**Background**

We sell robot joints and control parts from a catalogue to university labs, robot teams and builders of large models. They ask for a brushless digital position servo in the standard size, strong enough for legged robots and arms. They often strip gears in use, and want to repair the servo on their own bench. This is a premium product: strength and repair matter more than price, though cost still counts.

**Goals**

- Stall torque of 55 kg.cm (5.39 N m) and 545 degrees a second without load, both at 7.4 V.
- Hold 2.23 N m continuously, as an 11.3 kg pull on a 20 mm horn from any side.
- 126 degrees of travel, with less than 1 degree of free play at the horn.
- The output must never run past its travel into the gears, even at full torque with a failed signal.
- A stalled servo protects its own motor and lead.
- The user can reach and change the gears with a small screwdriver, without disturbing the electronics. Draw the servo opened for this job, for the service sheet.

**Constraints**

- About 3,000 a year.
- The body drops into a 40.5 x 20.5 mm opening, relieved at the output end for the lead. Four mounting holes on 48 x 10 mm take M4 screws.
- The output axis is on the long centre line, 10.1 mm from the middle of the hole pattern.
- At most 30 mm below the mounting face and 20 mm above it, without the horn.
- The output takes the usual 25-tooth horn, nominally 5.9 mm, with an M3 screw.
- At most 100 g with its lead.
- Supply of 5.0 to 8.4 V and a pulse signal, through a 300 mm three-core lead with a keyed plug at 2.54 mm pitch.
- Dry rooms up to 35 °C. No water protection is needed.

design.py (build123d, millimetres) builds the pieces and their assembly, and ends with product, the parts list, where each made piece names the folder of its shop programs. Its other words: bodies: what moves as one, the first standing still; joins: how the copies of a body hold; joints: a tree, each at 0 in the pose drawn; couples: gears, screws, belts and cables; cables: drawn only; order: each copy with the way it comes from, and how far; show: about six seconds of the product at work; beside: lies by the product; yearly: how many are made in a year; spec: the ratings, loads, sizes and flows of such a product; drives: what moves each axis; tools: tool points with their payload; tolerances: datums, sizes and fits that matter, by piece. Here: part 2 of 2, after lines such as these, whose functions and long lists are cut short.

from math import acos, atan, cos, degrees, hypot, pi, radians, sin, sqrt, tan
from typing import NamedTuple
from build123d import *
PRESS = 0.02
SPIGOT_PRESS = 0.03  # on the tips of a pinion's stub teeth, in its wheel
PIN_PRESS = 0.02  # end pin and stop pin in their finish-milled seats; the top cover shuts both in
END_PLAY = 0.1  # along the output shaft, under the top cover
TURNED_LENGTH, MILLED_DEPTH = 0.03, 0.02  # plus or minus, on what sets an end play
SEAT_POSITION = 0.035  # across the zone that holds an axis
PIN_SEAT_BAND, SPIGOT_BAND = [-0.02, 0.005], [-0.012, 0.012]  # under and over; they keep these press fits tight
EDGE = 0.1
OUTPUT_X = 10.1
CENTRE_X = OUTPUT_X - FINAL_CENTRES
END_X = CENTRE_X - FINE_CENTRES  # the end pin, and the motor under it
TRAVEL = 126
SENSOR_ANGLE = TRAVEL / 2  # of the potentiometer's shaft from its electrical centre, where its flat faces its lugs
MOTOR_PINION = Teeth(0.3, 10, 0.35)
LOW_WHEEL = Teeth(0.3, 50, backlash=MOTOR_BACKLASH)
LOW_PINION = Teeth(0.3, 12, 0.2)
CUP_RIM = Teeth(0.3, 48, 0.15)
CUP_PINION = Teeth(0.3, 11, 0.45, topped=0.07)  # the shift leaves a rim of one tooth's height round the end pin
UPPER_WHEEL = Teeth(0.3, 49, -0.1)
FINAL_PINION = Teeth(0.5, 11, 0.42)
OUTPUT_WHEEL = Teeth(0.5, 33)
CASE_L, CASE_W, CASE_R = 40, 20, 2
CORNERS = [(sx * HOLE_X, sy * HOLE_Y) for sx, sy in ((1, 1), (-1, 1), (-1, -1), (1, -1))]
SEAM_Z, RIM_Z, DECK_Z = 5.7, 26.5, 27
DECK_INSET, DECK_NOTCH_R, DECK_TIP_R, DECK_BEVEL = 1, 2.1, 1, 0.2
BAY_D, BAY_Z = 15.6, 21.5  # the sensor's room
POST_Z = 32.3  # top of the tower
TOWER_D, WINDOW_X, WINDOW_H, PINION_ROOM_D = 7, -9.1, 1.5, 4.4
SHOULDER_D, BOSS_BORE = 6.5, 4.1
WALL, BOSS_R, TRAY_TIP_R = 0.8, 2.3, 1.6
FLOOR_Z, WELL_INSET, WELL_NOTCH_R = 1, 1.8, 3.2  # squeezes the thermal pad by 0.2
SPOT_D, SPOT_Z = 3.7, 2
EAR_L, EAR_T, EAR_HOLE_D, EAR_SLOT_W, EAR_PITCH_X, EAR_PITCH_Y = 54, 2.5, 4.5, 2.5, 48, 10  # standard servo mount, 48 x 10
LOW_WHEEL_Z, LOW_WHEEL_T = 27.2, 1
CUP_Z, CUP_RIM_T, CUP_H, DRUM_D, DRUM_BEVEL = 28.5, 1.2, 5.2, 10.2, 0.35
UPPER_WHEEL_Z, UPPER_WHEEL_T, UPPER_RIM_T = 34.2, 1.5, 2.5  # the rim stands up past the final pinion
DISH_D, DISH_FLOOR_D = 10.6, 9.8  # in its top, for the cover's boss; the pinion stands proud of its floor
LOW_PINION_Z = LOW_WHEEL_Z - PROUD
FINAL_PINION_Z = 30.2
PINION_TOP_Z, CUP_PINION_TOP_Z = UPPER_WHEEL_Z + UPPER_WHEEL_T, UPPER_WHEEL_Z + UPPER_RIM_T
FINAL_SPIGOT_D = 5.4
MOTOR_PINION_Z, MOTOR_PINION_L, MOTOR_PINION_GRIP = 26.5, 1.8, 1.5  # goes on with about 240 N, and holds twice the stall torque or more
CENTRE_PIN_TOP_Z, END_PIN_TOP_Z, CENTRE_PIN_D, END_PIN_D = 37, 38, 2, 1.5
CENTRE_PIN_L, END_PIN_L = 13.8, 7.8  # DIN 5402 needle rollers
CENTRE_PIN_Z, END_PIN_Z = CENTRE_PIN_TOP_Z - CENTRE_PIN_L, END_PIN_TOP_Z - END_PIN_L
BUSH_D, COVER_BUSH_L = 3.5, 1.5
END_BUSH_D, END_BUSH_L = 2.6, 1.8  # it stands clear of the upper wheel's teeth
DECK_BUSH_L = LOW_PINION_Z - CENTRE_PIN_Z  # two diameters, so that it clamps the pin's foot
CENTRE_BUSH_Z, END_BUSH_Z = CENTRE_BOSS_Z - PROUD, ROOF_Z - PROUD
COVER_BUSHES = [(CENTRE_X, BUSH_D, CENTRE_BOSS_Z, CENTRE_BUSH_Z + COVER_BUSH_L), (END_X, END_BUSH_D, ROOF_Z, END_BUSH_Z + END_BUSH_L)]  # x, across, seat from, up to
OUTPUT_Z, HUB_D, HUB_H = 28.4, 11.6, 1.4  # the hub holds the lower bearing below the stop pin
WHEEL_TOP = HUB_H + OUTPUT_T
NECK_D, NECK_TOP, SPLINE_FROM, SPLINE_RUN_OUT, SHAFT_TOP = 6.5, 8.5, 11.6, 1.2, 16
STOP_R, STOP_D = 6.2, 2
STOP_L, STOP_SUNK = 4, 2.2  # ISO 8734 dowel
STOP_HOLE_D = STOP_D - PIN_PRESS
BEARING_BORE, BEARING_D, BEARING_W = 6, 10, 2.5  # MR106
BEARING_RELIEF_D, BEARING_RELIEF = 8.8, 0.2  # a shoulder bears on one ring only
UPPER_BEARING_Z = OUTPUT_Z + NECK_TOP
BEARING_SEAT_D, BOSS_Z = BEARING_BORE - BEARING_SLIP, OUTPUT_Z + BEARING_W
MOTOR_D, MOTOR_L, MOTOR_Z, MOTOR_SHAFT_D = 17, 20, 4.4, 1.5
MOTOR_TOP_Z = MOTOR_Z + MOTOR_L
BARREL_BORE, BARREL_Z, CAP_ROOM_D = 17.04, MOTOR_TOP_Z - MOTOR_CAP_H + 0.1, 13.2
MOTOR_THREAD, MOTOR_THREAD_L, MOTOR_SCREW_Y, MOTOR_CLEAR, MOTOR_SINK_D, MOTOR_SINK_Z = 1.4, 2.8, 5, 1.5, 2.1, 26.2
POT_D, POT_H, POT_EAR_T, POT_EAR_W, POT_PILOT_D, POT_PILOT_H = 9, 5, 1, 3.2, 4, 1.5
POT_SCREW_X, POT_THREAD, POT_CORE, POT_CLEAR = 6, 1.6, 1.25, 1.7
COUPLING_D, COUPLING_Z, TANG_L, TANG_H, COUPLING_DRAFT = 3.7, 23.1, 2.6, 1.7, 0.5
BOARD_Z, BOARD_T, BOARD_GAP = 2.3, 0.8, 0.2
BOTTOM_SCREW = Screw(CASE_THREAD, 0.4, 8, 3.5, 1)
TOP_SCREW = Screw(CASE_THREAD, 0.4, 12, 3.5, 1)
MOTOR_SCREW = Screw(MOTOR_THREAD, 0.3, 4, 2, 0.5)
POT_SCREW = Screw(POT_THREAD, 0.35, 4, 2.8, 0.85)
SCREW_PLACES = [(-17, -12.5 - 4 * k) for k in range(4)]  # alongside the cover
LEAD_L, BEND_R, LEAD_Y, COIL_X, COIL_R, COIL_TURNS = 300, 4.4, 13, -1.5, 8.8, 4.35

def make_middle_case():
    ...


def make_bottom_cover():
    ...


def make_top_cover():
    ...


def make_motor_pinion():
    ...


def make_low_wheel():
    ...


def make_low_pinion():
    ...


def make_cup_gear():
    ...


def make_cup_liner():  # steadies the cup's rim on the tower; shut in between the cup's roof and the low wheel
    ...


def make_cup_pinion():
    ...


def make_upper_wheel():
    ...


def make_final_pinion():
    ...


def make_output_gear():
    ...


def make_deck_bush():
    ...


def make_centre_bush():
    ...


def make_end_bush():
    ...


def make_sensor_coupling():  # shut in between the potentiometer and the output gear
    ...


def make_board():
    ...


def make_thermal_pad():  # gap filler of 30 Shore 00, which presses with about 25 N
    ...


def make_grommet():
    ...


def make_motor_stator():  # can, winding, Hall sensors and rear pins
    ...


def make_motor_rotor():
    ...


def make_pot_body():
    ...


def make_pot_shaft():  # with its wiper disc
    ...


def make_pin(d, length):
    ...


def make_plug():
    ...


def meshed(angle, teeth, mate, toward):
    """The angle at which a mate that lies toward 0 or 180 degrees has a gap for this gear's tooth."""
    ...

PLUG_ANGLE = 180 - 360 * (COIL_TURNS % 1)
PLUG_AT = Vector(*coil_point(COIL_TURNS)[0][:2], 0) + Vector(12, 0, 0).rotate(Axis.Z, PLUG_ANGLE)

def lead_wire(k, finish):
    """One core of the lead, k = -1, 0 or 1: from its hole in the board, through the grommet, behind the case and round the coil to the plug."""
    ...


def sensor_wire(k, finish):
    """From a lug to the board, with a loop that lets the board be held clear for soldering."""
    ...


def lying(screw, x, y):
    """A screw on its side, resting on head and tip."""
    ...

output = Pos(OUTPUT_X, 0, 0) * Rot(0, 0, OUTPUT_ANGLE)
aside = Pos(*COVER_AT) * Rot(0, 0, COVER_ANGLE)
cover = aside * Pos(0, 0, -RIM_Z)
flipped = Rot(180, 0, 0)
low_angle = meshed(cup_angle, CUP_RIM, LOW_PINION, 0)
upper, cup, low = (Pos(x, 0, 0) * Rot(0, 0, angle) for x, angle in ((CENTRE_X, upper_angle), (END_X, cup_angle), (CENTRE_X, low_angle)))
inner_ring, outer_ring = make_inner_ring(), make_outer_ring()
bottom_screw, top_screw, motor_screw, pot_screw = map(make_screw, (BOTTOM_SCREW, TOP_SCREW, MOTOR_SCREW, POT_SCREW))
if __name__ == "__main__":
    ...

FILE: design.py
    assembly = Compound(children=[
        Location() * make_middle_case(),  # Middle case-1
        Location() * make_bottom_cover(),  # Bottom cover-1
        *[Pos(x, y, SPOT_Z) * flipped * bottom_screw for x, y in CORNERS],  # Bottom screw
        Pos(CENTRE_X, 0, CENTRE_PIN_Z) * make_deck_bush(),  # Deck bush-1
        Pos(CENTRE_X, 0, CENTRE_PIN_Z) * make_pin(CENTRE_PIN_D, CENTRE_PIN_L),  # Centre pin-1
        Pos(END_X, 0, END_PIN_Z) * make_pin(END_PIN_D, END_PIN_L),  # End pin-1
        Pos(END_X, 0, MOTOR_Z) * make_motor_stator(),  # Motor stator-1
        Pos(END_X, 0, MOTOR_Z) * make_motor_rotor(),  # Motor rotor-1
        *[Pos(END_X, side * MOTOR_SCREW_Y, MOTOR_SINK_Z) * motor_screw for side in (1, -1)],  # Motor screw
        Pos(END_X, 0, MOTOR_PINION_Z) * Rot(0, 0, meshed(low_angle, LOW_WHEEL, MOTOR_PINION, 180)) * make_motor_pinion(),  # Motor pinion-1
        low * Pos(0, 0, LOW_WHEEL_Z) * make_low_wheel(),  # Low wheel-1
        low * Pos(0, 0, LOW_PINION_Z) * make_low_pinion(),  # Low pinion-1
        cup * Pos(0, 0, CUP_Z) * make_cup_gear(),  # Cup gear-1
        cup * Pos(0, 0, CUP_Z) * make_cup_liner(),  # Cup liner-1
        cup * Pos(0, 0, POST_Z) * make_cup_pinion(),  # Cup pinion-1
        upper * Pos(0, 0, UPPER_WHEEL_Z) * make_upper_wheel(),  # Upper wheel-1
        upper * Pos(0, 0, PINION_TOP_Z) * flipped * make_final_pinion(),  # Final pinion-1
        output * Pos(0, 0, OUTPUT_Z) * make_output_gear(),  # Output gear-1
        output * Pos(STOP_R, 0, OUTPUT_Z + WHEEL_TOP - STOP_SUNK) * make_pin(STOP_D, STOP_L),  # Stop pin-1
        *[output * Pos(0, 0, z) * inner_ring for z in (OUTPUT_Z, UPPER_BEARING_Z)],  # Bearing inner ring
        *[output * Pos(0, 0, z) * outer_ring for z in (OUTPUT_Z, UPPER_BEARING_Z)],  # Bearing outer ring
        output * Pos(0, 0, COUPLING_Z) * make_sensor_coupling(),  # Sensor coupling-1
        Pos(OUTPUT_X, 0, BAY_Z) * make_pot_body(),  # Potentiometer body-1
        Pos(OUTPUT_X, 0, BAY_Z) * Rot(0, 0, SENSOR_ANGLE) * make_pot_shaft(),  # Potentiometer shaft-1
        *[Pos(OUTPUT_X + side * POT_SCREW_X, 0, BAY_Z - POT_EAR_T) * flipped * pot_screw for side in (1, -1)],  # Potentiometer screw
        Pos(0, 0, BOARD_Z) * make_board(),  # Control board-1
        Pos(0, 0, FLOOR_Z) * make_thermal_pad(),  # Thermal pad-1
        Pos((CASE_L - WALL) / 2, 0, SEAM_Z) * make_grommet(),  # Grommet-1
        Pos(PLUG_AT) * Rot(0, 0, PLUG_ANGLE) * make_plug(),  # Plug-1
        cover * make_top_cover(),  # Top cover-1
        cover * Pos(CENTRE_X, 0, CENTRE_BUSH_Z) * make_centre_bush(),  # Centre bush-1
        cover * Pos(END_X, 0, END_BUSH_Z) * make_end_bush(),  # End bush-1
        *[aside * lying(TOP_SCREW, x, y) * top_screw for x, y in SCREW_PLACES],  # Top screw
    ])


# ================================================================ product
def made(name, material, finish, **more):
    return {name: {"folder": name.lower().replace(" ", "_"), "material": material, "finish": finish, **more}}


def thread(male, d, pitch, start, end):
    return {"male": male, "d": d, "pitch": pitch, "from": list(start), "to": list(end)}


def bought_screw(screw):
    return {"bought": f"JCIS 10-70 cross-recessed pan head screw M{screw.d}x{screw.length}, with locking patch", "material": "steel", "finish": "blackened steel",
            "threads": [thread(True, screw.d, screw.pitch, (0, 0, 0), (0, 0, -screw.length))]}


def bought_pin(name):
    return {"bought": name, "material": "bearing steel 100Cr6", "finish": "polished steel"}


def hinge(name, body, x, z, **more):
    return {"name": name, "type": "hinge", "on": "frame", "moves": body, "at": [x, 0, z], "axis": [0, 0, 1], **more}


def put(*copies, way=(0, 0, 1), travel=15):
    return {"put": list(copies), "from": list(way), "travel": travel}


def numbered(name, count):
    return [f"{name}-{k + 1}" for k in range(count)]


def drawing(datums, *features):
    return {"general": "ISO 2768-mK", "datums": [list(point) for point in datums], "features": list(features)}


def held_round(x, d, z, size, **more):
    return {"at": [x + d / 2, 0, z], "size": size, **more}


def held_face(x, z, place):
    return {"at": [x, 0, z], "place": place}


def held_bush(d, length):
    land = (d - 4 * EDGE) / 2
    return drawing([(land, 0, 0)], held_round(0, d, length / 2, "js6"), held_face(land, length, TURNED_LENGTH))


def held_pinion(bore, length, *features):
    land = bore / 2 + 3 * EDGE
    return drawing([(land, 0, 0)], held_face(land, length, TURNED_LENGTH), *features)


ALUMINIUM, BRASS, GEAR_STEEL, BRONZE = "aluminium 6061-T6", "brass C360", "case-hardening steel 16MnCr5", "phosphor bronze"
SILVER = "#c9cbce anodised aluminium"
MOTOR = "brushless motor 1720, 4 poles, 3 Hall sensors, 7.4 V, 3400 rpm/V, 0.55 ohm, 3 A continuous, 10.5 A peak"
POT = "conductive plastic potentiometer 5k, 220 degrees"
BEARING = "ball bearing MR106 6x10x2.5, narrow type with shields, radial play MC5"
BELOW = (0, 0, -1)

product = {
    "name": "Standard-size brushless digital servo, 55 kg.cm, with its top cover taken off",
    "yearly": 3000,
    "pieces": {
        **made("Middle case", ALUMINIUM, SILVER),
        **made("Bottom cover", ALUMINIUM, SILVER),
        **made("Top cover", "aluminium 7075-T6", SILVER),  # its track takes the stop's blow
        **made("Motor pinion", BRASS, "brass"),
        **made("Low wheel", BRASS, "brass"),
        **made("Low pinion", GEAR_STEEL, "steel"),
        **made("Cup gear", BRASS, "brass"),
        **made("Cup liner", "acetal (POM)", "ivory plastic"),
        **made("Cup pinion", GEAR_STEEL, "steel"),
        **made("Upper wheel", GEAR_STEEL, "steel"),
        **made("Final pinion", GEAR_STEEL, "steel"),
        **made("Output gear", GEAR_STEEL, "steel"),
        **made("Deck bush", BRONZE, "bronze"),
        **made("Centre bush", BRONZE, "bronze"),
        **made("End bush", BRONZE, "bronze"),
        **made("Sensor coupling", "acetal (POM)", "black plastic"),
        **made("Control board", "FR4", "green"),
        **made("Thermal pad", "silicone", "grey rubber"),
        **made("Grommet", "rubber NBR", "black rubber"),
        "Motor stator": {"bought": MOTOR, "material": "steel", "finish": "nickel", "grams": 17,
                         "threads": [thread(False, MOTOR_THREAD, MOTOR_SCREW.pitch, (0, side * MOTOR_SCREW_Y, MOTOR_L), (0, side * MOTOR_SCREW_Y, MOTOR_L - MOTOR_THREAD_L)) for side in (1, -1)]},
        "Motor rotor": {"bought": MOTOR, "material": "steel", "finish": "steel", "grams": 5},
        "Potentiometer body": {"bought": POT, "material": "PBT-GF30", "finish": "blue plastic", "grams": 0.8},
        "Potentiometer shaft": {"bought": POT, "material": "brass", "finish": "brass", "grams": 0.3},
        "Bearing inner ring": {"bought": BEARING, "material": "bearing steel 100Cr6", "finish": "polished steel", "grams": 0.2},
        "Bearing outer ring": {"bought": BEARING, "material": "bearing steel 100Cr6", "finish": "polished steel", "grams": 0.4},
        "Centre pin": bought_pin("hardened and ground needle roller DIN 5402 2x13.8"),
        "End pin": bought_pin("hardened and ground needle roller DIN 5402 1.5x7.8"),
        "Stop pin": bought_pin("hardened and ground dowel pin ISO 8734 2m6x4"),
        "Bottom screw": bought_screw(BOTTOM_SCREW),
        "Top screw": bought_screw(TOP_SCREW),
        "Motor screw": bought_screw(MOTOR_SCREW),
        "Potentiometer screw": bought_screw(POT_SCREW),
        "Plug": {"bought": f"keyed three-pole servo plug for DC power supply and signal, 2.54 pitch, on a {LEAD_L} mm 22 AWG lead", "material": "PA6", "finish": "black plastic", "grams": 0.5},
    },
    "bodies": {
        "frame": ["Middle case-1"],
        # The upper bearing's outer ring stands still in the top cover; with the cover off it goes round with the shaft
        "output": ["Output gear-1", "Stop pin-1", "Bearing outer ring-1", "Bearing inner ring-2", "Bearing outer ring-2", "Sensor coupling-1", "Potentiometer shaft-1"],
        "upper gear": ["Upper wheel-1", "Final pinion-1"],
        "cup gear": ["Cup gear-1", "Cup pinion-1", "Cup liner-1"],
        "low gear": ["Low wheel-1", "Low pinion-1"],
        "rotor": ["Motor rotor-1", "Motor pinion-1"],
    },
    # The centre pin and both inner rings slip into place, so that the gears can be changed by hand; in use the top cover shuts them in.
    "joins": [
        ["Deck bush-1", "Middle case-1", "press"],
        ["Centre pin-1", "Middle case-1", "rests"],
        ["End pin-1", "Middle case-1", "press"],
        ["Bearing inner ring-1", "Middle case-1", "rests"],
        ["Bearing outer ring-1", "Output gear-1", "press"],
        ["Bearing inner ring-2", "Output gear-1", "rests"],
        ["Stop pin-1", "Output gear-1", "press"],
        ["Motor pinion-1", "Motor rotor-1", "press"],
        ["Low pinion-1", "Low wheel-1", "press"],
        ["Cup pinion-1", "Cup gear-1", "press"],
        ["Cup liner-1", "Cup gear-1", "press"],
        ["Final pinion-1", "Upper wheel-1", "press"],
        ["Sensor coupling-1", "Potentiometer shaft-1", "press"],
        ["Sensor coupling-1", "Output gear-1", "press"],
        ["Control board-1", "Motor stator-1", "solder"],
        ["Centre bush-1", "Top cover-1", "press"],
        ["End bush-1", "Top cover-1", "press"],
    ],
    "joints": [
        # The range is the controller's. The hard stops, and the seats that steady the shaft and both pins at their tops, are in the cover that lies beside
        hinge("output", "output", OUTPUT_X, OUTPUT_Z, range=[-TRAVEL, 0]),
        hinge("upper gear", "upper gear", CENTRE_X, UPPER_WHEEL_Z),
        hinge("cup gear", "cup gear", END_X, POST_Z),
        hinge("low gear", "low gear", CENTRE_X, LOW_WHEEL_Z),
        hinge("rotor", "rotor", END_X, MOTOR_TOP_Z),
    ],
    "couples": [
        {"follows": "upper gear", "drive": "output", "ratio": -OUTPUT_WHEEL.count / FINAL_PINION.count, "between": ["Final pinion-1", "Output gear-1"]},
        {"follows": "cup gear", "drive": "upper gear", "ratio": -UPPER_WHEEL.count / CUP_PINION.count, "between": ["Cup pinion-1", "Upper wheel-1"]},
        {"follows": "low gear", "drive": "cup gear", "ratio": -CUP_RIM.count / LOW_PINION.count, "between": ["Low pinion-1", "Cup gear-1"]},
        {"follows": "rotor", "drive": "low gear", "ratio": -LOW_WHEEL.count / MOTOR_PINION.count, "between": ["Motor pinion-1", "Low wheel-1"]},
    ],
    # 267 : 1, at 75% when greased. At 7.4 V and 0.3 A without load, 24,500 rpm gives 550 degrees a second.
    # Winding, bridges, shunt and lead, 0.65 ohm in all, would pass 11.4 A; at the limit of 10.5 A, 28.7 mN m gives 5.75 N m.
    # The rated torque takes 3 A to hold (4.9 W, about 45 degrees of warming) and 4.3 A to move, which is for short spells.
    "drives": [{"joint": "output", "by": ["Motor stator-1", "Motor rotor-1"], "rated": 2.23, "peak": 5.39, "speed": 545, "brake": False}],
    "tools": [{"on": "Output gear-1", "at": [OUTPUT_X, 0, OUTPUT_Z + SHAFT_TOP], "payload_kg": 11.3}],
    # VBAT: 5.0 to 8.4 V from the receiver or its battery, by the red and black cores to J1. It feeds three half bridges: 3 to 4.3 A at rated load.
    # U1 limits a stall to 10.5 A, and folds back to 3 A after 0.6 s, which spares winding, lead and plug. The fuse is the supply's.
    # +3V3: regulator U2 on the board, 40 mA. It feeds the controller U1, the amplifier U3, the thermistor, the Hall sensors and the potentiometer.
    # Motor: half bridges Q1 to Q6, by its three phase pins in M1; its Hall sensors reach U1 by five pins in J2.
    # Current: shunt R1, read at its own pads by U3 with a gain of 50: 1.58 V at the limit, 5 mA a count.
    # Heat: thermistor R15 lies under the motor, beside a phase pin and its bridge. U1 adds the winding's rise from the current, and cuts the torque from 85 C.
    # Potentiometer: U1's converter, by three thin wires to the pads RV1. Command: U1's timer, by the white core.
    # There is no brake, fan or stop button; taking the supply away stops the drive. Centre and end points are set in U1's firmware, which is not written here.
    "cables": [
        lead_wire(-1, "black plastic"), lead_wire(0, "red plastic"), lead_wire(1, "white plastic"),
        sensor_wire(0, "black plastic"), sensor_wire(1, "yellow plastic"), sensor_wire(2, "red plastic"),
    ],
    "order": [
        put("Middle case-1"),
        put("Deck bush-1", "End pin-1"),
        # Each gear goes in with synthetic gear grease (PAO, lithium soap, MoS2, NLGI 2) on its teeth, bore and end faces: 0.3 g in all.
        {"group": "low gear", "steps": [put("Low wheel-1"), put("Low pinion-1")]},
        put("@low gear", way=(0, -1, 0), travel=22),
        put("Centre pin-1"),
        # The rear end of the motor's shaft stands on an anvil while the pinion is pressed on, so the motor's bearings take none of the force.
        {"group": "motor", "steps": [put("Motor stator-1", "Motor rotor-1"), put("Motor pinion-1")]},
        put("@motor", way=BELOW, travel=30),
        put(*numbered("Motor screw", 2)),
        {"group": "sensor", "steps": [put("Potentiometer body-1", "Potentiometer shaft-1"), put("Sensor coupling-1")]},
        put("@sensor", way=BELOW, travel=35),
        put(*numbered("Potentiometer screw", 2), way=BELOW, travel=25),
        # The lower bearing is pressed into the gear by its outer ring, and slips over the boss: no press goes through the balls of either bearing.
        # The tang is first turned to the gear's angle. If it isn't in line, the gear stands 1.5 high on it, and is turned until it drops.
        {"group": "output gear", "steps": [put("Output gear-1"), put("Stop pin-1"), put("Bearing inner ring-1", "Bearing outer ring-1", way=BELOW)]},
        put("@output gear"),
        {"group": "cup gear", "steps": [put("Cup gear-1"), put("Cup pinion-1"), put("Cup liner-1", way=BELOW)]},
        put("@cup gear"),
        {"group": "upper gear", "steps": [put("Final pinion-1"), put("Upper wheel-1")]},
        put("@upper gear"),
        put("Bearing inner ring-2", "Bearing outer ring-2"),
        # The lead comes crimped to its plug; it is threaded through the grommet and soldered to the board before these go in
        put("Grommet-1", way=BELOW),
        put("Control board-1", way=BELOW),
        put("Plug-1"),
        {"group": "tray", "steps": [put("Bottom cover-1"), put("Thermal pad-1")]},
        put("@tray", way=BELOW),
        put(*numbered("Bottom screw", 4), way=BELOW),
        {"group": "top cover", "steps": [put("Top cover-1"), put("Centre bush-1", "End bush-1", way=BELOW)]},
        put("@top cover"),
        put(*numbered("Top screw", 4)),
    ],
    "show": [
        {"move": {"output": -TRAVEL / 2}, "seconds": 1.5},
        {"move": {"output": -TRAVEL}, "seconds": 1.5},
        {"move": {"output": -TRAVEL / 4}, "seconds": 1.2},
        {"move": {"output": -TRAVEL / 2}, "seconds": 0.8},
        {"move": {"output": 0}, "seconds": 1},
    ],
    # Held closer than the general tolerance: what sets the gears' end play under the top cover, their centres, and the press fits.
    "tolerances": {
        "Middle case": drawing(
            [(0, (CASE_W - DECK_INSET) / 2, RIM_Z), (CENTRE_X, 0, CENTRE_PIN_Z + DECK_BUSH_L / 2)],
            held_round(CENTRE_X, BUSH_D - PRESS, CENTRE_PIN_Z + DECK_BUSH_L / 2, "H7"),
            held_round(END_X, END_PIN_D - PIN_PRESS, (END_PIN_Z + POST_Z) / 2, PIN_SEAT_BAND, position=SEAT_POSITION),
            held_round(OUTPUT_X, BEARING_SEAT_D, OUTPUT_Z + BEARING_W / 2, "h7", position=SEAT_POSITION),
            held_round(END_X, BARREL_BORE, BARREL_Z / 2, "H7", position=SEAT_POSITION),
            *[held_face(x, z, MILLED_DEPTH) for x, z in ((CENTRE_X, CENTRE_PIN_Z), (END_X + TOWER_D / 4, POST_Z), (OUTPUT_X + (SHOULDER_D + BEARING_SEAT_D) / 4, OUTPUT_Z))]),
        "Top cover": drawing(
            [(EAR_PITCH_X / 2, 0, RIM_Z)],
            *[held_round(x, d - PRESS, (mouth + top) / 2, "H7", position=SEAT_POSITION) for x, d, mouth, top in COVER_BUSHES],
            *[held_face(x, top, MILLED_DEPTH) for x, _, _, top in COVER_BUSHES],
            held_face(OUTPUT_X + (BEARING_D + BEARING_RELIEF_D) / 4, UPPER_BEARING_Z + BEARING_W + END_PLAY, MILLED_DEPTH)),
        "Deck bush": held_bush(BUSH_D, DECK_BUSH_L),
        "Centre bush": held_bush(BUSH_D, COVER_BUSH_L),
        "End bush": held_bush(END_BUSH_D, END_BUSH_L),
        "Low pinion": held_pinion(CENTRE_PIN_D, FINAL_PINION_Z - LOW_PINION_Z),
        "Cup pinion": held_pinion(END_PIN_D, CUP_PINION_TOP_Z - POST_Z),
        "Final pinion": held_pinion(CENTRE_PIN_D, PINION_TOP_Z - FINAL_PINION_Z, held_round(0, FINAL_SPIGOT_D + SPIGOT_PRESS, UPPER_WHEEL_T / 2, SPIGOT_BAND)),
        "Upper wheel": drawing([(DISH_D / 2, 0, 0)], held_round(0, FINAL_SPIGOT_D, UPPER_WHEEL_T / 2, "H7")),
        "Output gear": drawing(
            [((BEARING_D + BEARING_RELIEF_D) / 4, 0, BEARING_W)],
            held_face((NECK_D + BEARING_SEAT_D) / 4, NECK_TOP, TURNED_LENGTH),
            held_round(STOP_R, STOP_HOLE_D, WHEEL_TOP - STOP_SUNK / 2, "JS9")),
    },
    "beside": ["Top cover-1", "Centre bush-1", "End bush-1", *numbered("Top screw", 4)],
    # 86 g is the closed servo; 15 g of it, the top cover and its screws, lie beside.
    "spec": {"grams": 86, "volts": 7.4, "mates": [["Output gear-1", "M3"]], "loads": [{"joint": "output", "newton_metres": 5.39}]},
}
